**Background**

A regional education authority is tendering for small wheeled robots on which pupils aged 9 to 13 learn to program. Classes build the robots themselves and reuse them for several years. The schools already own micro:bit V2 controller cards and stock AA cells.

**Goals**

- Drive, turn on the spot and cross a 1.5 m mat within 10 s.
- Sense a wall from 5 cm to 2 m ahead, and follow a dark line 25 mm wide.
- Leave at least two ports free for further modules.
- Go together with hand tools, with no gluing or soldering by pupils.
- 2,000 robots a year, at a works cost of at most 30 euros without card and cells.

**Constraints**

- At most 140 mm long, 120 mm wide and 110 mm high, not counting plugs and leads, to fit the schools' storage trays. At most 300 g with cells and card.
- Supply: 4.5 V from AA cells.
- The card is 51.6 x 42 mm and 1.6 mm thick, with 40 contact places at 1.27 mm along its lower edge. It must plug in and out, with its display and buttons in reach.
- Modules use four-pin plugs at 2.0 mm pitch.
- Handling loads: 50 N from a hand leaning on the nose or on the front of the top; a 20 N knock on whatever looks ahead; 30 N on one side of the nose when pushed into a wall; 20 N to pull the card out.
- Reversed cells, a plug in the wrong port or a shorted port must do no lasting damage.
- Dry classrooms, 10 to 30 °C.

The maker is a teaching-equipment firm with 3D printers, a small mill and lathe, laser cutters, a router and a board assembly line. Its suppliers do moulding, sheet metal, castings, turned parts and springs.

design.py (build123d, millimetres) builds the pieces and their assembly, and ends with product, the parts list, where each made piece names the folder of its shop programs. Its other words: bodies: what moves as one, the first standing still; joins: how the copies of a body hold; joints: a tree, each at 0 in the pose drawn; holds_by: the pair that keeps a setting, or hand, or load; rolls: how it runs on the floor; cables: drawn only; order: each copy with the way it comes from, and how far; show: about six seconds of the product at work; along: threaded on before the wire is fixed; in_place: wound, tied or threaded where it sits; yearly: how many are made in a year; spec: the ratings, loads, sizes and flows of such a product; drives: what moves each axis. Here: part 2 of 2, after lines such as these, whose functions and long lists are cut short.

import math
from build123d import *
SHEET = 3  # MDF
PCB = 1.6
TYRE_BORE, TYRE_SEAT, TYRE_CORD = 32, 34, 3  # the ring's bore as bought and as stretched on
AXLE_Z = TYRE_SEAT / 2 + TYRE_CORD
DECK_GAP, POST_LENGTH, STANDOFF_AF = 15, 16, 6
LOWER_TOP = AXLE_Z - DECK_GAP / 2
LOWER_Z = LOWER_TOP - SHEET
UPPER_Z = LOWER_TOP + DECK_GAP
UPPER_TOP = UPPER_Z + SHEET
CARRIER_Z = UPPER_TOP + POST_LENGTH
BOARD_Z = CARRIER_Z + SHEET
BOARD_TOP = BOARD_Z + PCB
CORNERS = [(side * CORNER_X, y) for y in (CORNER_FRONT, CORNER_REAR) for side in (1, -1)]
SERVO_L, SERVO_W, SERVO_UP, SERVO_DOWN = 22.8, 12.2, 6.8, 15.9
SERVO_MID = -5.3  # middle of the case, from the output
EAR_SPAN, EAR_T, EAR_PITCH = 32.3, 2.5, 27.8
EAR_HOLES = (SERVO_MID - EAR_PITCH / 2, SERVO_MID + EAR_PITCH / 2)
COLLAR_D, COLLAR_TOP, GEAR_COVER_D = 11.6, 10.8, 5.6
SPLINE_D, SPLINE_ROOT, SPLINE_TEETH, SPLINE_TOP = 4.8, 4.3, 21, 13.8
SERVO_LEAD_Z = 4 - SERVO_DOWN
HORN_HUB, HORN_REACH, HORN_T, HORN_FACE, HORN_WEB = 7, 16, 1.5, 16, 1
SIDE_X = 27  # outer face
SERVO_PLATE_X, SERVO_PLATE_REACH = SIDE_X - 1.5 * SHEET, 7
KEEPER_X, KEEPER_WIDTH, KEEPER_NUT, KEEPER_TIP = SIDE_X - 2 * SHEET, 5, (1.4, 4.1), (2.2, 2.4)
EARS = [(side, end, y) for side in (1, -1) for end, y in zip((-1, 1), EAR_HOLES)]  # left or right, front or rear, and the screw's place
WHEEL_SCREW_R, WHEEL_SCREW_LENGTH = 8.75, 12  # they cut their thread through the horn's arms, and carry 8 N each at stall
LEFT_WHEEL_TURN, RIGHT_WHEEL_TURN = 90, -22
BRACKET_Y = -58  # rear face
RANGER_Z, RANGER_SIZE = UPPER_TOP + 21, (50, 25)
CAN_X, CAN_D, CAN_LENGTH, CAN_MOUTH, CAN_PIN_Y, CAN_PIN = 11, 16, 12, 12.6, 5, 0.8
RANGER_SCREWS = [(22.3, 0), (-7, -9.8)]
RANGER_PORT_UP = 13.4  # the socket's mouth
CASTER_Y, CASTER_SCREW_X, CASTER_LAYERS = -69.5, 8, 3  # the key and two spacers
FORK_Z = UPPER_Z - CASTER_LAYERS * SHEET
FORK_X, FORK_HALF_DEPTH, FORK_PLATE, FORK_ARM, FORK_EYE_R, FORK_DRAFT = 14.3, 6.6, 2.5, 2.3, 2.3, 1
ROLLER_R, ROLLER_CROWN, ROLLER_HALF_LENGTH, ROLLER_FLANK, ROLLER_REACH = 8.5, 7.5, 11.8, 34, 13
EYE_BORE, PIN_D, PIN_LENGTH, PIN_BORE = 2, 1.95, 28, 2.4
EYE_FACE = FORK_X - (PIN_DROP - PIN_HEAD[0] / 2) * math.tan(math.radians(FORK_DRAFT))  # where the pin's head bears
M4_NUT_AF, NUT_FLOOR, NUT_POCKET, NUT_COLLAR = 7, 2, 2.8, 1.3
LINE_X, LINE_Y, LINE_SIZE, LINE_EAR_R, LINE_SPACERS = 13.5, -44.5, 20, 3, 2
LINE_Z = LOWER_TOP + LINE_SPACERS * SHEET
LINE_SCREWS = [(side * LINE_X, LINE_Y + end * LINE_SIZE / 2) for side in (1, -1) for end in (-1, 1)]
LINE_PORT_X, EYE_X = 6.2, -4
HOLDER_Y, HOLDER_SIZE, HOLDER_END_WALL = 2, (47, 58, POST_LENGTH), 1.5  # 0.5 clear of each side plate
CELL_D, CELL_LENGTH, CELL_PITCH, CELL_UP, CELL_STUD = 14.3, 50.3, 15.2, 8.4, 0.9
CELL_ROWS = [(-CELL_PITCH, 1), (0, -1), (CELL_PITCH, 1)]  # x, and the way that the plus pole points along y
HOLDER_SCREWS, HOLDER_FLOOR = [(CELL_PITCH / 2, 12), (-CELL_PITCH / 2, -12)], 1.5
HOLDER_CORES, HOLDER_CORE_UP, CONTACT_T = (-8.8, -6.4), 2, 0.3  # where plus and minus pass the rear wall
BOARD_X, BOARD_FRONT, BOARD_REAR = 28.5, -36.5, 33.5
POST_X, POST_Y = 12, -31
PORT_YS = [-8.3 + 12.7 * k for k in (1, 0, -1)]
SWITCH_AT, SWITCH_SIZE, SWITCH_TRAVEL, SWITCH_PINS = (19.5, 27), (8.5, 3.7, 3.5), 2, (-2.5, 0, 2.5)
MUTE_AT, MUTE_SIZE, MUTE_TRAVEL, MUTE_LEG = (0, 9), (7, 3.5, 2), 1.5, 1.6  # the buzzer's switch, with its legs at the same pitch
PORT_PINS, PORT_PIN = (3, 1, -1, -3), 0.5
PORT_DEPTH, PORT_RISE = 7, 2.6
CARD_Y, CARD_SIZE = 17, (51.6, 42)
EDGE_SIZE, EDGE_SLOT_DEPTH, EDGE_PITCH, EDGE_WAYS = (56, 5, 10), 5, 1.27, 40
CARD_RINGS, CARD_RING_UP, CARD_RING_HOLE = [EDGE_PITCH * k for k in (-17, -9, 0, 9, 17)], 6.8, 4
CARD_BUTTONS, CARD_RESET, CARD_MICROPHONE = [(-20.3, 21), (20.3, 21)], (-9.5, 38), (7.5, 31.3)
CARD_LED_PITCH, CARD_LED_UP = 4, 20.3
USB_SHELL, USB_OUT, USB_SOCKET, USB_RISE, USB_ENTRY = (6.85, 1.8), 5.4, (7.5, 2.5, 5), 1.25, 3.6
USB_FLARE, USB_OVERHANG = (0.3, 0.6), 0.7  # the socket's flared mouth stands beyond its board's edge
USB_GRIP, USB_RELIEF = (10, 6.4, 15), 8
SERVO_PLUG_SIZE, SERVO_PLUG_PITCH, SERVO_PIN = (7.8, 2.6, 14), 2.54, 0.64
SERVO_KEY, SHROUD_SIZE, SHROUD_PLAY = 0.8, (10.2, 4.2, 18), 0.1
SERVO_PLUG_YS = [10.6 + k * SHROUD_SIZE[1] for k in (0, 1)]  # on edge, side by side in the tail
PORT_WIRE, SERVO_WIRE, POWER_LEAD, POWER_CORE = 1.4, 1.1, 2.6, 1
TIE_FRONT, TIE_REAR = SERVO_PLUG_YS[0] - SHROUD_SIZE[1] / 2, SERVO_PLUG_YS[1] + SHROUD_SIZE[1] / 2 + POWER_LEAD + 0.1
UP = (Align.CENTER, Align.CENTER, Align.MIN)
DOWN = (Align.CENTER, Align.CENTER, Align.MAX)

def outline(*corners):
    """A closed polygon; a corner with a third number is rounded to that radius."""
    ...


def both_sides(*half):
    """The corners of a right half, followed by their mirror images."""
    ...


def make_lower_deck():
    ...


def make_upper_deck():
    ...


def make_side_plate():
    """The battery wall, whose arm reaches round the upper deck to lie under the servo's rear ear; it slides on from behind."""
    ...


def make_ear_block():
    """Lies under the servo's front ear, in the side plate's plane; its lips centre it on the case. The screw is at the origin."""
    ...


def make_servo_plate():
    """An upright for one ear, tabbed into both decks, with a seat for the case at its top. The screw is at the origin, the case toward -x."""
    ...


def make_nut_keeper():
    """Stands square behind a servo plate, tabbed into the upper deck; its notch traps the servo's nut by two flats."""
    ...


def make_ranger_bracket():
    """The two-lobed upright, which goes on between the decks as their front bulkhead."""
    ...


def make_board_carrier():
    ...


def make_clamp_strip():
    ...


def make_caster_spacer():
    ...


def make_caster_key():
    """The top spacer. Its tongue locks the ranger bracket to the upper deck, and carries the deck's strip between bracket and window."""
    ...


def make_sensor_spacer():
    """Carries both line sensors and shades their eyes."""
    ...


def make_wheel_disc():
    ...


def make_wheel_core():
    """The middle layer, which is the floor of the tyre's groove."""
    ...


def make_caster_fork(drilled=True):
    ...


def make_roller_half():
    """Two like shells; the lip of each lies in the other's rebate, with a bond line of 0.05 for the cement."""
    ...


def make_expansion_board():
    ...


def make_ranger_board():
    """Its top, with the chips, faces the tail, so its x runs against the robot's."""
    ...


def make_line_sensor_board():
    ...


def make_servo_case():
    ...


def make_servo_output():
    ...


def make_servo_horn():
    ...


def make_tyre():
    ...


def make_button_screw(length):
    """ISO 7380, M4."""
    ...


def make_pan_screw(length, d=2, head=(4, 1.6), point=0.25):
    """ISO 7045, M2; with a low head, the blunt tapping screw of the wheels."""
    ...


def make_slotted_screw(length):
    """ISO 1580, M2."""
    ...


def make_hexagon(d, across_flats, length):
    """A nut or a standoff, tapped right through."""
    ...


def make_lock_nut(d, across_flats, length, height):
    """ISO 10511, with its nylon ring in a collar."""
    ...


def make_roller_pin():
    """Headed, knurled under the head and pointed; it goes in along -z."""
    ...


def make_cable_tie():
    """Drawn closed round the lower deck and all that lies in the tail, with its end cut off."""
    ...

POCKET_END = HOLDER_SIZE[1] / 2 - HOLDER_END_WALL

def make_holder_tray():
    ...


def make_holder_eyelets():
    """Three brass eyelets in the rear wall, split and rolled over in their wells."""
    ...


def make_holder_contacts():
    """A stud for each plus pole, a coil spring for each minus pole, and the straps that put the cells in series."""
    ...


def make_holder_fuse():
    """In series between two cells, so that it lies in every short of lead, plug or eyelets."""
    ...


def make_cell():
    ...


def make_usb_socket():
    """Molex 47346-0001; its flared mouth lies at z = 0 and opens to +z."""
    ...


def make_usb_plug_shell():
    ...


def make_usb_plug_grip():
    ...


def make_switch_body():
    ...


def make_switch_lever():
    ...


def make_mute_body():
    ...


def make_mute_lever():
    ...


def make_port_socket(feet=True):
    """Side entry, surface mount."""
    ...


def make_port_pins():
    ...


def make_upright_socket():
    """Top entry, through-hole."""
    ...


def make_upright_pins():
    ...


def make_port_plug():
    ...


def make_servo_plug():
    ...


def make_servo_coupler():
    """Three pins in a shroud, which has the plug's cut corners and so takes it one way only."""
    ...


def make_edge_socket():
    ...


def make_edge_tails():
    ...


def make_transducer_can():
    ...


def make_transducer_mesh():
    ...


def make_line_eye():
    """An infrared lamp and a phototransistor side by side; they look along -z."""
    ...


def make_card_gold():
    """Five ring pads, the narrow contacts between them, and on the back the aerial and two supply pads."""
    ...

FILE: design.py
def make_card():
    with BuildPart() as card:
        with BuildSketch():
            add(outline(*both_sides((CARD_SIZE[0] / 2, 0, 0.8), (CARD_SIZE[0] / 2, CARD_SIZE[1], 3))))
            with Locations(*[(x, CARD_RING_UP) for x in CARD_RINGS]):
                Circle(CARD_RING_HOLE / 2, mode=Mode.SUBTRACT)
            with Locations(CARD_MICROPHONE):
                Circle(0.4, mode=Mode.SUBTRACT)
        extrude(amount=PCB)
        add(make_card_gold(), mode=Mode.SUBTRACT)
        with Locations(*[(x, y, PCB) for x, y in CARD_BUTTONS]):
            Box(6, 6, 3.3, align=UP)
            Cylinder(1.7, 4.8, align=UP)
        with Locations(CARD_RESET):
            Box(6, 6, 3.3, align=DOWN)
            Cylinder(1.7, 4.6, align=DOWN)
        for x, y, side, height in ((0, 21, 8.5, 3), (13.7, 25, 7, 1), (-15.7, 23, 5, 1), (16.7, 13, 2, 1)):  # speaker, processor, USB chip, compass
            with Locations((x, y)):
                Box(side, side, height, rotation=(0, 0, 45), align=DOWN)
    return card.part


def make_card_leds():
    with BuildPart() as leds:
        with Locations((0, CARD_LED_UP, PCB)):
            with GridLocations(CARD_LED_PITCH, CARD_LED_PITCH, 5, 5):
                Box(0.9, 1.8, 0.7, align=UP)
        with Locations((5.4, 39.5), (-5.4, 39.5)):  # beside the USB socket
            Box(0.9, 1.8, 0.7, align=DOWN)
    return leds.part


def make_card_metal():
    """The buttons' cover plates and legs, the USB socket and its solder pegs, the microphone and the crystal."""
    with BuildPart() as metal:
        for z, places in ((PCB + 3.3, CARD_BUTTONS), (-3.5, [CARD_RESET])):
            with BuildSketch(Plane.XY.offset(z)):
                with Locations(*places):
                    RectangleRounded(6, 6, 0.4)
                    Circle(1.9, mode=Mode.SUBTRACT)
                    with GridLocations(4.2, 4.2, 2, 2):  # staked over four studs
                        Circle(0.45, mode=Mode.SUBTRACT)
            extrude(amount=0.2)
        with Locations(*[(x, y, PCB) for x, y in CARD_BUTTONS]):
            with GridLocations(4.5, 6.8, 2, 2):
                Box(0.7, 0.8, 0.9, align=UP)
        with Locations(Plane((0, CARD_SIZE[1] + USB_OVERHANG, -USB_RISE), x_dir=(1, 0, 0), z_dir=(0, 1, 0))):
            add(make_usb_socket())
        with Locations(*[(side * x, y, PCB) for x, y in ((3.6, 40), (2.4, 37.3)) for side in (1, -1)]):
            Cylinder(0.55, 0.2, align=UP)
        with Locations(CARD_MICROPHONE, (20.5, 18.5)):
            Box(3.5, 2.6, 1, rotation=(0, 0, -45), align=DOWN)
    return metal.part


def make_card_battery_socket():
    """Two pins at 2.0 mm, open to the top."""
    with BuildPart() as socket:
        with Locations((-18.5, 37.5)):
            Box(8, 7.5, 5.2, align=DOWN)
            with Locations((0, 1.5, -0.7)):
                Box(5, 6, 3.6, align=DOWN, mode=Mode.SUBTRACT)
            with Locations((0, 3, -4)):
                Box(2.2, 5, 2, align=DOWN, mode=Mode.SUBTRACT)
            with Locations((0, -3, -4.6)):
                with GridLocations(3.6, 0, 2, 1):
                    Box(0.9, 5, 1, align=DOWN, mode=Mode.SUBTRACT)
    return socket.part


# ---------------------------------------------------------------- places

def facing(origin, x_dir, z_dir):
    return Location(Plane(origin, x_dir=x_dir, z_dir=z_dir))


ABOVE, BELOW, AHEAD, BEHIND, LEFT, RIGHT = (0, 0, 1), (0, 0, -1), (0, -1, 0), (0, 1, 0), (1, 0, 0), (-1, 0, 0)
FLIP = Rot(180, 0, 0)
SIDES = (1, -1)  # left, right
SERVOS = [facing((side * SIDE_X, 0, AXLE_Z), (0, 1, 0), (side, 0, 0)) for side in SIDES]
WHEELS = [servo * Rot(0, 0, turn) for servo, turn in zip(SERVOS, (LEFT_WHEEL_TURN, RIGHT_WHEEL_TURN))]
BRACKET = facing((0, BRACKET_Y, RANGER_Z), (1, 0, 0), (0, -1, 0))
RANGER = facing((0, BRACKET_Y, RANGER_Z), (-1, 0, 0), (0, 1, 0))
ROLLER_AT = (0, CASTER_Y - ROLLER_REACH, ROLLER_R)
LINE_SENSORS = [Location((side * LINE_X, LINE_Y, LINE_Z), 90 - 90 * side) for side in SIDES]
HOLDER = Pos(0, HOLDER_Y, UPPER_TOP)
BOARD_PORTS = [facing((side * BOARD_X, y, BOARD_TOP + PORT_RISE), (0, side, 0), (side, 0, 0)) for side in SIDES for y in PORT_YS]
RANGER_PORT = facing((0, BRACKET_Y - PORT_RISE, RANGER_Z + RANGER_PORT_UP), (-1, 0, 0), (0, 0, 1))
LINE_PORTS = [sensor * Location((LINE_PORT_X, 0, PCB + PORT_DEPTH), 90) for sensor in LINE_SENSORS]
SERVO_PORT, _, LEFT_LINE_PORT, RANGER_FEED_PORT, _, RIGHT_LINE_PORT = BOARD_PORTS
PLUGGED = [SERVO_PORT, LEFT_LINE_PORT, RANGER_FEED_PORT, RIGHT_LINE_PORT, RANGER_PORT, *LINE_PORTS]
INLET = facing((0, BOARD_REAR + USB_OVERHANG, BOARD_TOP + USB_RISE), (-1, 0, 0), (0, 1, 0))
POWER_PLUG = INLET * Pos(0, 0, USB_OUT - USB_ENTRY)
CARD = facing((0, CARD_Y + PCB / 2, BOARD_TOP + EDGE_SIZE[2] - EDGE_SLOT_DEPTH), (1, 0, 0), (0, -1, 0))
LEVER_AT = (SWITCH_AT[0] + SWITCH_TRAVEL / 2, SWITCH_AT[1], BOARD_TOP + SWITCH_SIZE[2] - 1)
MUTE_LEVER_AT = (MUTE_AT[0] + MUTE_TRAVEL / 2, MUTE_AT[1], BOARD_TOP + MUTE_SIZE[2] - 1)
SERVO_PLUGS = [facing((0, y, LOWER_TOP + SHROUD_SIZE[0] / 2), BELOW, (-side, 0, 0)) for side, y in zip(SIDES, SERVO_PLUG_YS)]
COUPLERS = [plug * Rot(0, 180, 0) for plug in SERVO_PLUGS]


# ---------------------------------------------------------------- cables

def wires(colours, d, stations):
    """Wires side by side. A station is a point, the step from the last wire toward the first, and a heading or None."""
    points = [Vector(s[0]) for s in stations]
    cables = [{"d": d, "finish": f"{colour} plastic", "through": []} for colour in colours]
    for k, (point, (_, step, heading)) in enumerate(zip(points, stations)):
        heading = Vector(heading or (points[k + 1] - point).normalized() + (point - points[k - 1]).normalized()).normalized()
        step = Vector(step)
        step = (step - heading * step.dot(heading)).normalized() * step.length
        for n, cable in enumerate(cables):
            cable["through"].append(["chassis", [round(v, 2) for v in point + step * ((len(cables) - 1) / 2 - n)], [round(v, 3) for v in heading]])
    return cables


def run(pitch, *stations):
    """Free stations: a point, and the side on which the first wire lies."""
    return [(point, Vector(side).normalized() * pitch, None) for point, side in stations]


def at_plug(place, depth, pitch, way):
    """The station in a plug; way is 1 where the wires leave it and -1 where they arrive."""
    plane = Plane(place)
    return [(plane.origin + plane.z_dir * depth, plane.x_dir * pitch, plane.z_dir * way)]


PORT_COLOURS, SERVO_COLOURS = ("#e8dc3c", "white", "#c81e28", "black"), ("#5a2c14", "#c81e28", "#f07818")


def port_cable(start, end, *stations):
    return wires(PORT_COLOURS, PORT_WIRE, at_plug(start, 1, 2, 1) + run(PORT_WIRE + 0.05, *stations) + at_plug(end, 1, 2, -1))


def servo_lead(side, *points):
    """150 long; its spare length makes one turn in the tail, through the tie."""
    plug = SERVO_PLUGS[side < 0]
    start = (side * (SIDE_X + SERVO_LEAD_Z), SERVO_MID + SERVO_L / 2 - 0.5, AXLE_Z)
    return wires(SERVO_COLOURS, SERVO_WIRE, [(start, (0, 0, -SERVO_WIRE), BEHIND)] + run(SERVO_WIRE + 0.05, *[(p, BELOW) for p in points]) + at_plug(plug, SERVO_PLUG_SIZE[2] - 1, SERVO_PLUG_PITCH, -1))


def branch_cable():
    """A signal wire to each servo's coupler; plus and ground are spliced in a sleeve, and go on to both."""
    sleeve_in, sleeve_out, heading = (38, 38.5, 45), (33, 41.5, 38.5), (-0.57, 0.34, -0.75)
    (mouth, across, out), = at_plug(SERVO_PORT, 1, 1, 1)
    pin = [mouth + across * x for x in PORT_PINS]
    cables = wires(PORT_COLOURS[2:], PORT_WIRE, [((pin[2] + pin[3]) / 2, across * 2, out), *run(PORT_WIRE, ((38, 11, 50.5), ABOVE), ((41, 27, 49), ABOVE)), (sleeve_in, (0, 0.6, 0.6), heading)])
    cables.append({"d": 3.4, "finish": "black rubber", "through": [["chassis", list(p), list(heading)] for p in (sleeve_in, sleeve_out)]})
    signals = (pin[1], [(37, 13, 52), (38.5, 27, 48), (32, 37, 37)]), (pin[0], [(37, 14, 53.5), (40.5, 30, 53), (38, 42, 48), (30, 45.5, 37)])
    legs = ([((24, 39, 27), (-1, 0, 1)), ((20.5, 29, 18.5), ABOVE), ((19.5, 16, 17), ABOVE)],
            [((20, 43, 27.5), ABOVE), ((4, 38, 18.5), ABOVE), ((-12, 35, 16.5), ABOVE), ((-18.3, 27.5, 16.9), ABOVE), ((-18, 19.5, 16.9), ABOVE)])
    for colour, (start, loop), coupler, leg in zip(PORT_COLOURS[1::-1], signals, COUPLERS, legs):
        (end, step, way), = at_plug(coupler, SERVO_PLUG_SIZE[2] - 1, SERVO_PLUG_PITCH, -1)
        free = run(PORT_WIRE, *leg)
        cables += wires([colour], PORT_WIRE, [(start, across, out), *run(1, *[(p, (1, 1, 1)) for p in loop]),
                                              *[(Vector(p) + 1.5 * side, side, None) for p, side, _ in free], (end + step, step, way)])
        cables += wires(PORT_COLOURS[2:], PORT_WIRE, [(sleeve_out, (0, 0.6, 0.6), heading), *free, (end - step / 2, step, way)])
    return cables


def power_lead():
    """From the plug round the tail, through the tie and the lower deck, and up to the holder, whose rear wall its two cores pass."""
    rear, tied = HOLDER_Y + HOLDER_SIZE[1] / 2, TIE_REAR - POWER_LEAD / 2
    split, heading = (-6.5, rear + 3.3, 28), (-0.1, -0.05, 1)
    loop = [(2.5, 70, 54), (16, 86, 50), (38, 83, 37), (45, 52, 27), (34, 36, 22), (23, 28, 14.6), (13, 20.3, 13.9), (4, tied, 13.9), (-3.5, tied, 14.1),
            (-11, tied, 11), (-17.5, 20, 7.8), (-21, 25.5, 7.6), (-19, 33.5, 8.8), (-11.5, 39.5, 15)]
    lead = wires(["black"], POWER_LEAD, at_plug(POWER_PLUG, USB_GRIP[2] + USB_RELIEF - 2, 1, 1) + run(1, *[(p, (0, 0.1, 1)) for p in loop]) + [(split, LEFT, heading)])
    inside = [((sum(HOLDER_CORES) / 2, y, UPPER_TOP + HOLDER_CORE_UP), (HOLDER_CORES[1] - HOLDER_CORES[0], 0, 0), AHEAD) for y in (rear, HOLDER_Y + POCKET_END)]
    return lead + wires(("white", "#c81e28"), POWER_CORE, [(split, LEFT, heading), *inside])


if __name__ == "__main__":
    disc, core, side_plate, servo_plate = make_wheel_disc(), make_wheel_core(), make_side_plate(), make_servo_plate()
    caster_spacer, sensor_spacer, roller_half, line_board = make_caster_spacer(), make_sensor_spacer(), make_roller_half(), make_line_sensor_board()
    servo_case, servo_output, horn, tyre, cell = make_servo_case(), make_servo_output(), make_servo_horn(), make_tyre(), make_cell()
    standoff, post = make_hexagon(4, STANDOFF_AF, DECK_GAP), make_hexagon(4, STANDOFF_AF, POST_LENGTH)
    m4_nut, m2_nut, m2_thin_nut = make_lock_nut(4, M4_NUT_AF, 3.2, 5), make_hexagon(2, 4, 1.6), make_hexagon(2, 4, 1)
    ear_block, nut_keeper, module_screw, servo_screw = make_ear_block(), make_nut_keeper(), make_slotted_screw(12), make_slotted_screw(10)
    deck_screw, clamp_screw, caster_screw = make_button_screw(8), make_button_screw(14), make_button_screw(20)
    horn_screw, holder_screw, sensor_screw = make_pan_screw(5), make_pan_screw(8), make_pan_screw(14)
    wheel_screw = make_pan_screw(WHEEL_SCREW_LENGTH, head=(4, 1), point=0.4)
    port_socket, port_pins, port_plug = make_port_socket(), make_port_pins(), make_port_plug()
    upright_socket, upright_pins, line_eye = make_upright_socket(), make_upright_pins(), make_line_eye()
    can, mesh, servo_plug, coupler = make_transducer_can(), make_transducer_mesh(), make_servo_plug(), make_servo_coupler()
    assembly = Compound(children=[
        Pos(0, 0, LOWER_Z) * make_lower_deck(),  # Lower deck-1
        Pos(0, 0, UPPER_Z) * make_upper_deck(),  # Upper deck-1
        *[Pos(x, y, LOWER_TOP) * standoff for x, y in CORNERS],  # Standoff
        *[Pos(x, y, LOWER_Z) * FLIP * deck_screw for x, y in CORNERS],  # Deck screw
        *[Pos(x, y, UPPER_TOP) * deck_screw for x, y in CORNERS],  # Deck screw
        *[Pos(side * POST_X, POST_Y, UPPER_Z) * FLIP * deck_screw for side in SIDES],  # Deck screw
        *[Pos(side * POST_X, POST_Y, UPPER_TOP) * post for side in SIDES],  # Post
        *[facing((side * (SIDE_X - SHEET / 2) - SHEET / 2, 0, AXLE_Z), (0, 1, 0), (1, 0, 0)) * side_plate for side in SIDES],  # Side plate
        *[facing((side * (SIDE_X - SHEET / 2) - SHEET / 2, EAR_HOLES[0], AXLE_Z), (0, 1, 0), (1, 0, 0)) * ear_block for side in SIDES],  # Ear block
        *[facing((side * SERVO_PLATE_X - end * SHEET / 2, y, AXLE_Z), (0, end, 0), (end, 0, 0)) * servo_plate for side, end, y in EARS],  # Servo plate
        *[facing((side * KEEPER_X, y - side * SHEET / 2, AXLE_Z), (-side, 0, 0), (0, side, 0)) * nut_keeper for side, _, y in EARS],  # Nut keeper
        *[servo * servo_case for servo in SERVOS],  # Servo case
        *[wheel * servo_output for wheel in WHEELS],  # Servo output
        *[servo * Pos(x, 0, EAR_T) * servo_screw for servo in SERVOS for x in EAR_HOLES],  # Servo screw
        *[servo * Pos(x, 0, -2 * SHEET) * FLIP * m2_thin_nut for servo in SERVOS for x in EAR_HOLES],  # Servo nut
        *[wheel * horn for wheel in WHEELS],  # Servo horn
        *[wheel * Pos(0, 0, SPLINE_TOP + HORN_WEB) * horn_screw for wheel in WHEELS],  # Horn screw
        *[wheel * Pos(0, 0, HORN_FACE + layer * SHEET) * disc for wheel in WHEELS for layer in (0, 2)],  # Wheel disc
        *[wheel * Pos(0, 0, HORN_FACE + SHEET) * core for wheel in WHEELS],  # Wheel core
        *[wheel * Pos(0, 0, HORN_FACE + 1.5 * SHEET) * tyre for wheel in WHEELS],  # Tyre
        *[wheel * Pos(side * WHEEL_SCREW_R, 0, HORN_FACE + 3 * SHEET) * wheel_screw for wheel in WHEELS for side in SIDES],  # Wheel screw
        Pos(0, CASTER_Y, UPPER_Z - SHEET) * make_caster_key(),  # Caster key-1
        *[Pos(0, CASTER_Y, UPPER_Z - (k + 1) * SHEET) * caster_spacer for k in range(1, CASTER_LAYERS)],  # Caster spacer
        Pos(0, CASTER_Y, FORK_Z) * make_caster_fork(),  # Caster fork-1
        *[Pos(ROLLER_AT) * Rot(turn, 0, 0) * roller_half for turn in (0, 180)],  # Roller half
        Pos(ROLLER_AT) * Rot(0, -90, 0) * Pos(0, 0, EYE_FACE) * make_roller_pin(),  # Roller pin-1
        *[Pos(side * CASTER_SCREW_X, CASTER_Y, UPPER_TOP) * caster_screw for side in SIDES],  # Caster screw
        *[Pos(side * CASTER_SCREW_X, CASTER_Y, FORK_Z - NUT_FLOOR) * FLIP * Rot(0, 0, 30) * m4_nut for side in SIDES],  # Caster nut
        BRACKET * make_ranger_bracket(),  # Ranger bracket-1
        RANGER * make_ranger_board(),  # Ranger board-1
        *[BRACKET * Pos(side * CAN_X, 0) * can for side in SIDES],  # Transducer can
        *[BRACKET * Pos(side * CAN_X, 0) * mesh for side in SIDES],  # Transducer mesh
        *[BRACKET * Pos(x, y, SHEET) * module_screw for x, y in RANGER_SCREWS],  # Module screw
        *[BRACKET * Pos(x, y, -PCB) * FLIP * m2_nut for x, y in RANGER_SCREWS],  # Small nut
        *[Pos(0, LINE_Y, LOWER_TOP + k * SHEET) * sensor_spacer for k in range(LINE_SPACERS)],  # Sensor spacer
        *[sensor * line_board for sensor in LINE_SENSORS],  # Line sensor board
        *[sensor * Pos(EYE_X, 0) * line_eye for sensor in LINE_SENSORS],  # Line eye
        *[port * upright_socket for port in LINE_PORTS],  # Upright socket
        *[port * upright_pins for port in LINE_PORTS],  # Upright pins
        *[Pos(x, y, LOWER_Z) * FLIP * sensor_screw for x, y in LINE_SCREWS],  # Sensor screw
        *[Pos(x, y, LINE_Z + PCB) * m2_nut for x, y in LINE_SCREWS],  # Small nut
        HOLDER * make_holder_tray(),  # Holder tray-1
        HOLDER * make_holder_eyelets(),  # Holder eyelets-1
        HOLDER * make_holder_contacts(),  # Holder contacts-1
        HOLDER * make_holder_fuse(),  # Holder fuse-1
        *[HOLDER * Pos(x, y, HOLDER_FLOOR) * holder_screw for x, y in HOLDER_SCREWS],  # Holder screw
        *[HOLDER * Pos(x, y, -SHEET) * FLIP * m2_nut for x, y in HOLDER_SCREWS],  # Small nut
        *[HOLDER * facing((x, way * (POCKET_END - CELL_STUD - CELL_LENGTH), CELL_UP), (1, 0, 0), (0, way, 0)) * cell for x, way in CELL_ROWS],  # Cell
        Pos(0, 0, CARRIER_Z) * make_board_carrier(),  # Board carrier-1
        Pos(0, 0, BOARD_Z) * make_expansion_board(),  # Expansion board-1
        Pos(0, POST_Y, BOARD_TOP) * make_clamp_strip(),  # Clamp strip-1
        *[Pos(side * POST_X, POST_Y, BOARD_TOP + SHEET) * clamp_screw for side in SIDES],  # Clamp screw
        *[port * port_socket for port in BOARD_PORTS],  # Port socket
        RANGER_PORT * make_port_socket(feet=False),  # Ranger socket-1
        *[port * port_pins for port in (*BOARD_PORTS, RANGER_PORT)],  # Port pins
        *[port * port_plug for port in PLUGGED],  # Port plug
        Pos(0, CARD_Y, BOARD_TOP) * make_edge_socket(),  # Edge socket-1
        Pos(0, CARD_Y, BOARD_TOP) * make_edge_tails(),  # Edge tails-1
        Pos(*SWITCH_AT, BOARD_TOP) * make_switch_body(),  # Switch body-1
        Pos(LEVER_AT) * make_switch_lever(),  # Switch lever-1
        Pos(*MUTE_AT, BOARD_TOP) * make_mute_body(),  # Mute switch body-1
        Pos(MUTE_LEVER_AT) * make_mute_lever(),  # Mute switch lever-1
        INLET * make_usb_socket(),  # Power socket-1
        POWER_PLUG * make_usb_plug_shell(),  # Power plug shell-1
        POWER_PLUG * make_usb_plug_grip(),  # Power plug grip-1
        *[place * servo_plug for place in SERVO_PLUGS],  # Servo plug
        *[place * coupler for place in COUPLERS],  # Servo coupler
        make_cable_tie(),  # Cable tie-1
        CARD * make_card(),  # Card-1
        CARD * make_card_gold(),  # Card contacts-1
        CARD * make_card_leds(),  # Card LEDs-1
        CARD * make_card_metal(),  # Card metal-1
        CARD * make_card_battery_socket(),  # Card battery socket-1
    ])


def copies(name, *numbers):
    return [f"{name}-{n}" for n in numbers]


def put(names, way=None, travel=30):
    return {"put": names, "from": list(way), "travel": travel} if way else {"put": names}


def wood(folder):
    return {"folder": folder, "material": "MDF", "finish": "MDF"}


def unit(name, material, finish, grams, **more):
    return {"bought": name, "material": material, "finish": finish, "grams": grams, **more}


def tapped(d, pitch, start, end):
    return [{"male": False, "d": d, "pitch": pitch, "from": [0, 0, start], "to": [0, 0, end]}]


def slotted(length, grams):
    return unit(f"slotted pan head screw M2 x {length}, ISO 1580", "steel", "zinc steel", grams, threads=[{"male": True, "d": 2, "pitch": 0.4, "from": [0, 0, 0], "to": [0, 0, -length]}])


def wheel_copies(n):
    return [f"Servo output-{n}", f"Servo horn-{n}", f"Horn screw-{n}", f"Wheel core-{n}", f"Tyre-{n}", *copies("Wheel disc", 2 * n - 1, 2 * n), *copies("Wheel screw", 2 * n - 1, 2 * n)]


def drive_steps(n, side):
    """One side's plates and servo, on the upper deck as it lies on its back; the servo is laid in, and its lead passes no window."""
    out, front, rear = (side, 0, 0), 2 * n - 1, 2 * n
    return [put(copies("Servo plate", front, rear), BELOW), put(copies("Nut keeper", front, rear), BELOW), put([f"Side plate-{n}"], BEHIND, 65),
            put([f"Servo case-{n}", f"Servo output-{n}"], BELOW), put([f"Servo nut-{rear}"], BEHIND), put([f"Servo screw-{rear}"], out, 15),
            put([f"Ear block-{n}"], AHEAD, 15), put([f"Servo nut-{front}"], AHEAD, 15), put([f"Servo screw-{front}"], out, 15)]


def wheel_steps(n, side):
    out = (side, 0, 0)
    return [{"group": f"wheel {n}", "steps": [put([f"Servo horn-{n}"]), put([f"Wheel disc-{2 * n - 1}"], out), put([f"Wheel core-{n}"], out), put([f"Tyre-{n}"], out),
                                              put([f"Wheel disc-{2 * n}"], out), put(copies("Wheel screw", 2 * n - 1, 2 * n), out)]},
            put([f"@wheel {n}"], out), put([f"Horn screw-{n}"], out)]


def line_sensor_steps(n):
    return [{"group": f"line sensor {n}", "steps": [put([f"Line sensor board-{n}"]), put([f"Line eye-{n}"], BELOW), put([f"Upright socket-{n}", f"Upright pins-{n}"], ABOVE)]},
            put([f"@line sensor {n}"], ABOVE)]


SERVO = "continuous-rotation micro servo 9 g, blue, plastic gears, 4.8 V, 0.15 N m, 150 mm lead"
MICROBIT = "micro:bit V2 controller card, 3.3 V"
BATTERY_HOLDER = "battery holder 3 x AA, 58 x 47 x 16, leads, 4.5 V, with 1.75 A resettable fuse"
SIDE_PORT = "Grove socket, 4 pins at 2.0 mm, side entry, surface mount, 2 A"
TOP_PORT = "Grove socket, 4 pins at 2.0 mm, top entry, 2 A"
EDGE_CONNECTOR = "micro:bit edge connector, 2 x 40 contacts at 1.27 mm, upright"
SLIDE_SWITCH = "miniature slide switch, changeover, upright lever, 50 V 0.5 A"
MUTE_SWITCH = "miniature slide switch, changeover, surface mount, 12 V 0.1 A"
USB_PLUG = "USB plug, micro-B, moulded on a 2.6 mm cable, 2 A"
TRANSDUCER = "ultrasonic transducer 40 kHz, 16 x 12"
CARD_COPIES = ["Card-1", "Card contacts-1", "Card LEDs-1", "Card metal-1", "Card battery socket-1"]

product = {
    "name": "Wooden two-wheel micro:bit robot",
    "yearly": 2000,
    "pieces": {
        "Lower deck": wood("lower_deck"),
        "Upper deck": wood("upper_deck"),
        "Side plate": wood("side_plate"),
        "Servo plate": wood("servo_plate"),
        "Ear block": wood("ear_block"),
        "Nut keeper": wood("nut_keeper"),
        "Ranger bracket": wood("ranger_bracket"),
        "Board carrier": wood("board_carrier"),
        "Clamp strip": wood("clamp_strip"),
        "Caster spacer": wood("caster_spacer"),
        "Caster key": wood("caster_key"),
        "Sensor spacer": wood("sensor_spacer"),
        "Wheel disc": wood("wheel_disc"),
        "Wheel core": wood("wheel_core"),
        "Caster fork": {"folder": "caster_fork", "material": "PA6", "finish": "black plastic"},
        "Roller half": {"folder": "roller_half", "material": "ABS", "finish": "black plastic"},
        "Expansion board": {"folder": "expansion_board", "material": "FR4", "finish": "black plastic"},
        "Ranger board": {"folder": "ranger_board", "material": "FR4", "finish": "#12306a plastic"},
        "Line sensor board": {"folder": "line_sensor_board", "material": "FR4", "finish": "#12306a plastic"},
        "Servo case": unit(SERVO, "PC", "#1a2488 plastic", 8.3),
        "Servo output": unit(SERVO, "acetal (POM)", "white plastic", 0.7, threads=tapped(2, 0.4, SPLINE_TOP, SPLINE_TOP - 4.5)),
        "Servo horn": unit("servo horn, two arms, for the 21-tooth micro spline", "acetal (POM)", "white plastic", 0.5),
        "Tyre": {"bought": f"ORING {TYRE_BORE}x{TYRE_CORD}", "finish": "black rubber"},  # drawn as stretched on
        "Standoff": unit("hexagon standoff M4 x 15, female-female, 6 across flats, brass", "brass", "brass", 2.5, threads=tapped(4, 0.7, 0, DECK_GAP)),
        "Post": unit("hexagon standoff M4 x 16, female-female, 6 across flats, brass", "brass", "brass", 2.7, threads=tapped(4, 0.7, 0, POST_LENGTH)),
        "Deck screw": {"bought": "ISO7380 M4x8", "finish": "stainless steel"},
        "Clamp screw": {"bought": "ISO7380 M4x14", "finish": "stainless steel"},
        "Caster screw": {"bought": "ISO7380 M4x20", "finish": "stainless steel"},
        "Caster nut": {"bought": "ISO10511 M4"},
        "Module screw": slotted(12, 0.33),
        "Servo screw": slotted(10, 0.29),
        "Sensor screw": {"bought": "ISO7045 M2x14"},
        "Holder screw": {"bought": "ISO7045 M2x8"},
        "Horn screw": {"bought": "ISO7045 M2x5"},
        "Small nut": {"bought": "ISO4032 M2"},
        "Servo nut": {"bought": "ISO4035 M2"},
        "Wheel screw": unit("tapping screw 2 x 12, blunt end, low pan head, cross recess", "steel", "zinc steel", 0.3,
                            threads=[{"male": True, "d": 2, "pitch": -0.8, "from": [0, 0, 0], "to": [0, 0, -WHEEL_SCREW_LENGTH]}]),
        "Roller pin": unit(f"hinge pin {EYE_BORE} x {PIN_LENGTH}, flat head, knurled to 2.2 under the head", "steel", "nickel", 0.7),
        "Holder tray": unit(BATTERY_HOLDER, "PP", "black plastic", 9),
        "Holder eyelets": unit(BATTERY_HOLDER, "brass", "brass", 0.35),
        "Holder contacts": unit(BATTERY_HOLDER, "spring steel", "nickel", 1.5, flexible=True),
        "Holder fuse": unit(BATTERY_HOLDER, "nickel silver", "tin", 0.05),
        "Cell": {"bought": "CELL AA", "material": "steel", "finish": "black paint", "grams": 23},
        "Power socket": unit("USB socket, micro-B, surface mount, flared mouth, 1.8 A", "stainless steel 304", "nickel", 0.25),
        "Power plug shell": unit(USB_PLUG, "stainless steel 304", "nickel", 0.2),
        "Power plug grip": unit(USB_PLUG, "PVC", "black plastic", 1.6),
        "Switch body": unit(SLIDE_SWITCH, "zinc steel", "zinc steel", 0.24),
        "Switch lever": unit(SLIDE_SWITCH, "acetal (POM)", "black plastic", 0.04),
        "Mute switch body": unit(MUTE_SWITCH, "PA6", "black plastic", 0.1),
        "Mute switch lever": unit(MUTE_SWITCH, "acetal (POM)", "black plastic", 0.01),
        "Port socket": unit(SIDE_PORT, "PA6", "#f0ead2 plastic", 0.4),
        "Ranger socket": unit(SIDE_PORT, "PA6", "white plastic", 0.4),
        "Port pins": unit(SIDE_PORT, "brass", "tin", 0.08),
        "Upright socket": unit(TOP_PORT, "PA6", "white plastic", 0.25),
        "Upright pins": unit(TOP_PORT, "brass", "tin", 0.07),
        "Port plug": unit("Grove plug, 4 crimp contacts at 2.0 mm, 2 A", "PA6", "white plastic", 0.3),
        "Servo plug": unit("servo plug, 3 contacts at 2.54 mm, 3 A", "PA6", "black plastic", 0.4),
        "Servo coupler": unit("servo connector, 3 pins at 2.54 mm in a keyed shroud, 3 A", "PA6", "black plastic", 0.9),
        "Cable tie": unit("cable tie 2.5 x 100, nylon, 80 N", "pa66", "black plastic", 0.3, flexible=True),
        "Edge socket": unit(EDGE_CONNECTOR, "PBT-GF30", "black plastic", 4.2),
        "Edge tails": unit(EDGE_CONNECTOR, "phosphor bronze", "tin", 0.13),
        "Transducer can": unit(TRANSDUCER, "aluminium", "aluminium", 2.1),
        "Transducer mesh": unit(TRANSDUCER, "steel", "black paint", 0.1),
        "Line eye": unit("reflective infrared sensor TCRT5000", "PC", "black plastic", 0.3),
        "Card": unit(MICROBIT, "FR4", "black plastic", 8.2),
        "Card contacts": unit(MICROBIT, "copper", "gold", 0.4),
        "Card LEDs": unit(MICROBIT, "epoxy", "white plastic", 0.1),
        "Card metal": unit(MICROBIT, "stainless steel 304", "nickel", 0.5),
        "Card battery socket": unit(MICROBIT, "PA6", "#f0ead2 plastic", 0.4),
    },
    "bodies": {"chassis": ["Lower deck-1"], "left wheel": wheel_copies(1), "right wheel": wheel_copies(2), "roller": copies("Roller half", 1, 2),
               "lever": ["Switch lever-1"], "mute lever": ["Mute switch lever-1"]},

    "joins": [
        ["Roller half-1", "Roller half-2", "glue"],  # solvent cement in the rebate, which leaves no flash on the tread
        ["Roller pin-1", "Caster fork-1", "press"],  # by its knurl, in the right eye, up to its head
        *[[part, "Expansion board-1", "solder"] for part in (*copies("Port pins", 1, 2, 3, 4, 5, 6), "Edge tails-1", "Power socket-1", "Switch body-1", "Mute switch body-1")],
        *[[part, "Ranger board-1", "solder"] for part in ("Port pins-7", *copies("Transducer can", 1, 2))],
        *[[f"{part}-{n}", f"Line sensor board-{n}", "solder"] for part in ("Upright pins", "Line eye") for n in (1, 2)],
        *[[part, "Card-1", "solder"] for part in ("Card LEDs-1", "Card metal-1", "Card battery socket-1")],
        # the side-entry housings are soldered by two metal tabs each, which are not drawn
        *[[f"Port socket-{n}", "Expansion board-1", "solder"] for n in range(1, 7)],
        ["Ranger socket-1", "Ranger board-1", "solder"],
        # plugs and card are held by their spring contacts, and pull out by hand
        *[[f"Port plug-{n + 1}", pins, "press"] for n, pins in enumerate(copies("Port pins", 1, 3, 4, 6, 7) + copies("Upright pins", 1, 2))],
        *[[f"Servo plug-{n}", f"Servo coupler-{n}", "press"] for n in (1, 2)],
        ["Power plug shell-1", "Power socket-1", "press"],
        ["Card-1", "Edge socket-1", "press"],
        *[["Cable tie-1", part, "tie"] for part in ("Lower deck-1", *copies("Servo coupler", 1, 2))],
        ["Holder eyelets-1", "Holder contacts-1", "stake"],  # as the holder is sold
    ],
    "joints": [
        {"name": "left wheel", "type": "hinge", "on": "chassis", "moves": "left wheel", "at": [SIDE_X + COLLAR_TOP, 0, AXLE_Z], "axis": [1, 0, 0]},
        {"name": "right wheel", "type": "hinge", "on": "chassis", "moves": "right wheel", "at": [-SIDE_X - COLLAR_TOP, 0, AXLE_Z], "axis": [1, 0, 0]},
        {"name": "nose roller", "type": "hinge", "on": "chassis", "moves": "roller", "at": list(ROLLER_AT), "axis": [1, 0, 0]},
        {"name": "power switch", "type": "slide", "on": "chassis", "moves": "lever", "at": list(LEVER_AT), "axis": [-1, 0, 0], "range": [0, SWITCH_TRAVEL], "holds_by": ["Switch lever-1", "Switch body-1"]},
        {"name": "mute switch", "type": "slide", "on": "chassis", "moves": "mute lever", "at": list(MUTE_LEVER_AT), "axis": [-1, 0, 0], "range": [0, MUTE_TRAVEL],
         "holds_by": ["Mute switch lever-1", "Mute switch body-1"]},
    ],
    # the servos' 0.15 N m and 110 rpm at 4.8 V, brought down to the cells' 4.5 V; a third of the stall torque in steady use
    "drives": [{"joint": joint, "by": [f"Servo case-{n}", f"Servo output-{n}"], "rated": 0.045, "peak": 0.14, "speed": 620, "brake": False} for n, joint in ((1, "left wheel"), (2, "right wheel"))],
    "rolls": {"along": list(AHEAD), "wheels": [["left wheel", "Tyre-1"], ["right wheel", "Tyre-2"], ["nose roller", "Roller half-1", "Roller half-2"]]},
    # Cells, 4.5 V, 1.7 A at most: a 1.75 A resettable fuse in the holder, power lead, inlet, a second such fuse for a USB supply, and two transistors
    # back to back that the slide switch turns on and off. They pass nothing if cells are reversed, and a cut-out turns them off while a port is shorted.
    # Switched rail, 4.5 V, 1.6 A: the colour LEDs (P13) and all six ports alike, each signal through a level shifter, so that any plug may go into any port.
    # Left rear port and branch cable: both servos (0.66 A each at stall; pulses on P1 left, P0 right). Left front port: left line sensor (P2).
    # Right front port: right line sensor (P15). Right rear port: ranger (P8). Each servo has its driver inside; there are no brakes, encoders or fans.
    # Logic rail, 3.3 V, 0.2 A, from the regulator behind a diode: card, and buzzer (P9, through the mute switch).
    # The switch stops the drives. A card on its own USB lead runs on, but the diode keeps it from feeding them.
    "cables": [
        *power_lead(),
        *branch_cable(),
        *servo_lead(1, (15, 13, 23.8), (14.5, 24, 24), (7, 31, 23.5), (-8, 31, 21.5), (-16.3, 25, 20.5), (-9, 19.6, 18.5), (0, 18.8, 17), (9, 19.6, 18.5),
                    (16.3, 25, 20.5), (9, 32.6, 20.3), (-9, 33, 21.5), (-20, 26, 18.5), (-19.5, 15.5, 17.6)),
        *servo_lead(-1, (-15, 13, 23.8), (-14, 23, 24), (-6, 29, 23), (7, 29.5, 18.5), (15.5, 25, 17), (10, 18.2, 17), (0, 17.6, 17), (-10, 18.2, 17),
                    (-16.3, 25, 17), (-9, 31.5, 16.8), (9, 32, 16.5), (18, 26, 17.3), (17.8, 18.5, 17.6)),
        *port_cable(LEFT_LINE_PORT, LINE_PORTS[0], ((36, -23, 50.5), (0.5, 0.85, 0)), ((36, -27, 44), (0.7, 0.5, -0.3)), ((26, -35, 39.5), (0.6, 0.6, -0.4)), ((20.8, -42, 36), (0.3, 0.9, -0.2))),
        *port_cable(RIGHT_LINE_PORT, LINE_PORTS[1], ((-36.5, -27, 53), (0.4, -0.4, 0.8)), ((-36.5, -34, 52.5), (-0.1, -0.1, 1)), ((-30.5, -40.5, 47), (0.2, -0.7, 0.7)), ((-22, -43.8, 39), (0.1, -1, 0.1))),
        *port_cable(RANGER_FEED_PORT, RANGER_PORT, ((-36.5, 8, 50.5), (-0.5, -0.8, 0)), ((-40.5, 24, 36.5), (-0.5, -0.55, -0.5)), ((-37, 32.5, 23), (-0.5, -0.8, -0.2)),
                    ((-27, 30.5, 17.5), (0, -1, 0)), ((-20.5, 27.5, 22.5), (-0.3, -1, 0)), ((-14, 22, 26.1), (-0.7, -0.7, 0)), ((-5, 11, 26.2), (-0.9, -0.4, 0)),
                    ((0, -3.5, 25), RIGHT), ((0, -34, 23.5), RIGHT), ((-2, -44.5, 34), RIGHT), ((-2.5, -45, 63), RIGHT), ((-2, -54, 72.5), RIGHT)),
    ],
    # The robot is built on its upper deck, which lies on its back from the bracket on. The lower deck closes it last, with the tabs in sight in its slots.
    # Cables are laid with their plugs. To change the cells, the two front plugs and the two clamp screws come out, and strip, board and carrier lift aside.
    "order": [
        put(["Upper deck-1"]),
        put(copies("Post", 1, 2), ABOVE),
        put(copies("Deck screw", 9, 10), BELOW),
        put(["Holder tray-1", "Holder eyelets-1", "Holder contacts-1", "Holder fuse-1"], ABOVE),
        put(copies("Holder screw", 1, 2), ABOVE),
        put(copies("Small nut", 7, 8), BELOW),
        put(["Ranger bracket-1"], BELOW, 60),
        put(["Caster key-1"], AHEAD),
        put(copies("Caster screw", 1, 2), ABOVE),
        *[put([spacer], BELOW) for spacer in copies("Caster spacer", 1, 2)],
        {"group": "caster", "steps": [
            put(["Caster fork-1"]),
            {"group": "roller", "steps": [put(["Roller half-2"]), put(["Roller half-1"], ABOVE)]},
            put(["@roller"], BELOW),
            put(["Roller pin-1"], RIGHT, 35)]},
        put(["@caster"], BELOW),
        put(copies("Caster nut", 1, 2), BELOW),
        {"group": "ranger", "steps": [  # its controller is programmed and read back as the board's last step
            put(["Ranger board-1"]),
            put(["Ranger socket-1", "Port pins-7"], AHEAD),
            *[put([f"Transducer can-{n}", f"Transducer mesh-{n}"], AHEAD) for n in (1, 2)]]},
        {"put": ["@ranger"], "path": [[0, 16, 0], [0, 0, 40]]},
        put(copies("Module screw", 1, 2), AHEAD),
        put(copies("Small nut", 1, 2), BEHIND, 8),
        *drive_steps(1, 1),
        *drive_steps(2, -1),
        put(["Port plug-5"], ABOVE),  # its cable goes through the window and is laid between the servos, which still lie open
        {"group": "floor", "steps": [
            put(["Lower deck-1"]),
            put(copies("Standoff", 1, 2, 3, 4), ABOVE),
            put(copies("Deck screw", 1, 2, 3, 4), BELOW),
            put(["Sensor spacer-1"], ABOVE),
            put(["Sensor spacer-2"], ABOVE),
            *line_sensor_steps(1),
            *line_sensor_steps(2),
            put(copies("Sensor screw", 1, 2, 3, 4), BELOW),
            put(copies("Small nut", 3, 4, 5, 6), ABOVE),
            put(copies("Port plug", 6, 7), ABOVE)]},
        put(["@floor"], BELOW, 40),
        put(copies("Deck screw", 5, 6, 7, 8), ABOVE),
        *[step for n, way in ((1, LEFT), (2, RIGHT)) for step in (  # mated behind the robot, and pushed into its tail
            {"group": f"servo joint {n}", "steps": [put([f"Servo plug-{n}"]), put([f"Servo coupler-{n}"], way, 12)]}, put([f"@servo joint {n}"], BEHIND))],
        {"put": ["Cable tie-1"], "in_place": "tied"},  # round the couplers, the servos' spare leads and the power lead
        put(copies("Cell", 1, 2, 3), ABOVE),
        put(["Board carrier-1"], ABOVE),
        {"group": "expansion board", "steps": [
            put(["Expansion board-1"]),
            *[put([f"Port socket-{n}", f"Port pins-{n}"], ABOVE) for n in range(1, 7)],
            put(["Edge socket-1", "Edge tails-1"], ABOVE),
            put(["Power socket-1"], ABOVE),
            put(["Mute switch body-1", "Mute switch lever-1"], ABOVE),
            put(["Switch body-1", "Switch lever-1"], ABOVE)]},
        put(["@expansion board"], ABOVE),
        put(["Clamp strip-1"], ABOVE),
        put(copies("Clamp screw", 1, 2), ABOVE),
        *wheel_steps(1, 1),
        *wheel_steps(2, -1),
        put(copies("Port plug", 1, 2), LEFT),
        put(copies("Port plug", 3, 4), RIGHT),
        put(["Power plug shell-1", "Power plug grip-1"], BEHIND),
        put(CARD_COPIES, ABOVE),
    ],
    "show": [
        {"light": True, "seconds": 0.5},
        {"move": {"roll": 160}, "seconds": 2},
        {"move": {"roll": 0}, "seconds": 2},
        {"move": {"left wheel": 360, "right wheel": -360}, "seconds": 1.5},
    ],
    "spec": {
        "grams": 255,
        "volts": 4.5,
        "loads": [
            {"on": "Upper deck-1", "newtons": 50, "way": list(BELOW), "at": [0, BRACKET_Y + 3, UPPER_TOP]},  # a hand leans on the nose
            {"on": "Clamp strip-1", "newtons": 50, "way": list(BELOW), "at": [0, POST_Y, BOARD_TOP + SHEET]},  # or on the board
            {"on": "Ranger bracket-1", "newtons": 20, "way": list(BEHIND), "at": [CAN_X, BRACKET_Y - SHEET, RANGER_Z + 12]},  # a knock
            {"on": "Caster fork-1", "newtons": 30, "way": list(BEHIND), "at": [FORK_X - 1, *ROLLER_AT[1:]]},  # it is pushed into a wall
            {"on": "Edge socket-1", "newtons": 20, "way": list(ABOVE), "at": [0, CARD_Y, BOARD_TOP + EDGE_SIZE[2]]},  # the card is pulled out
        ],
    },
}
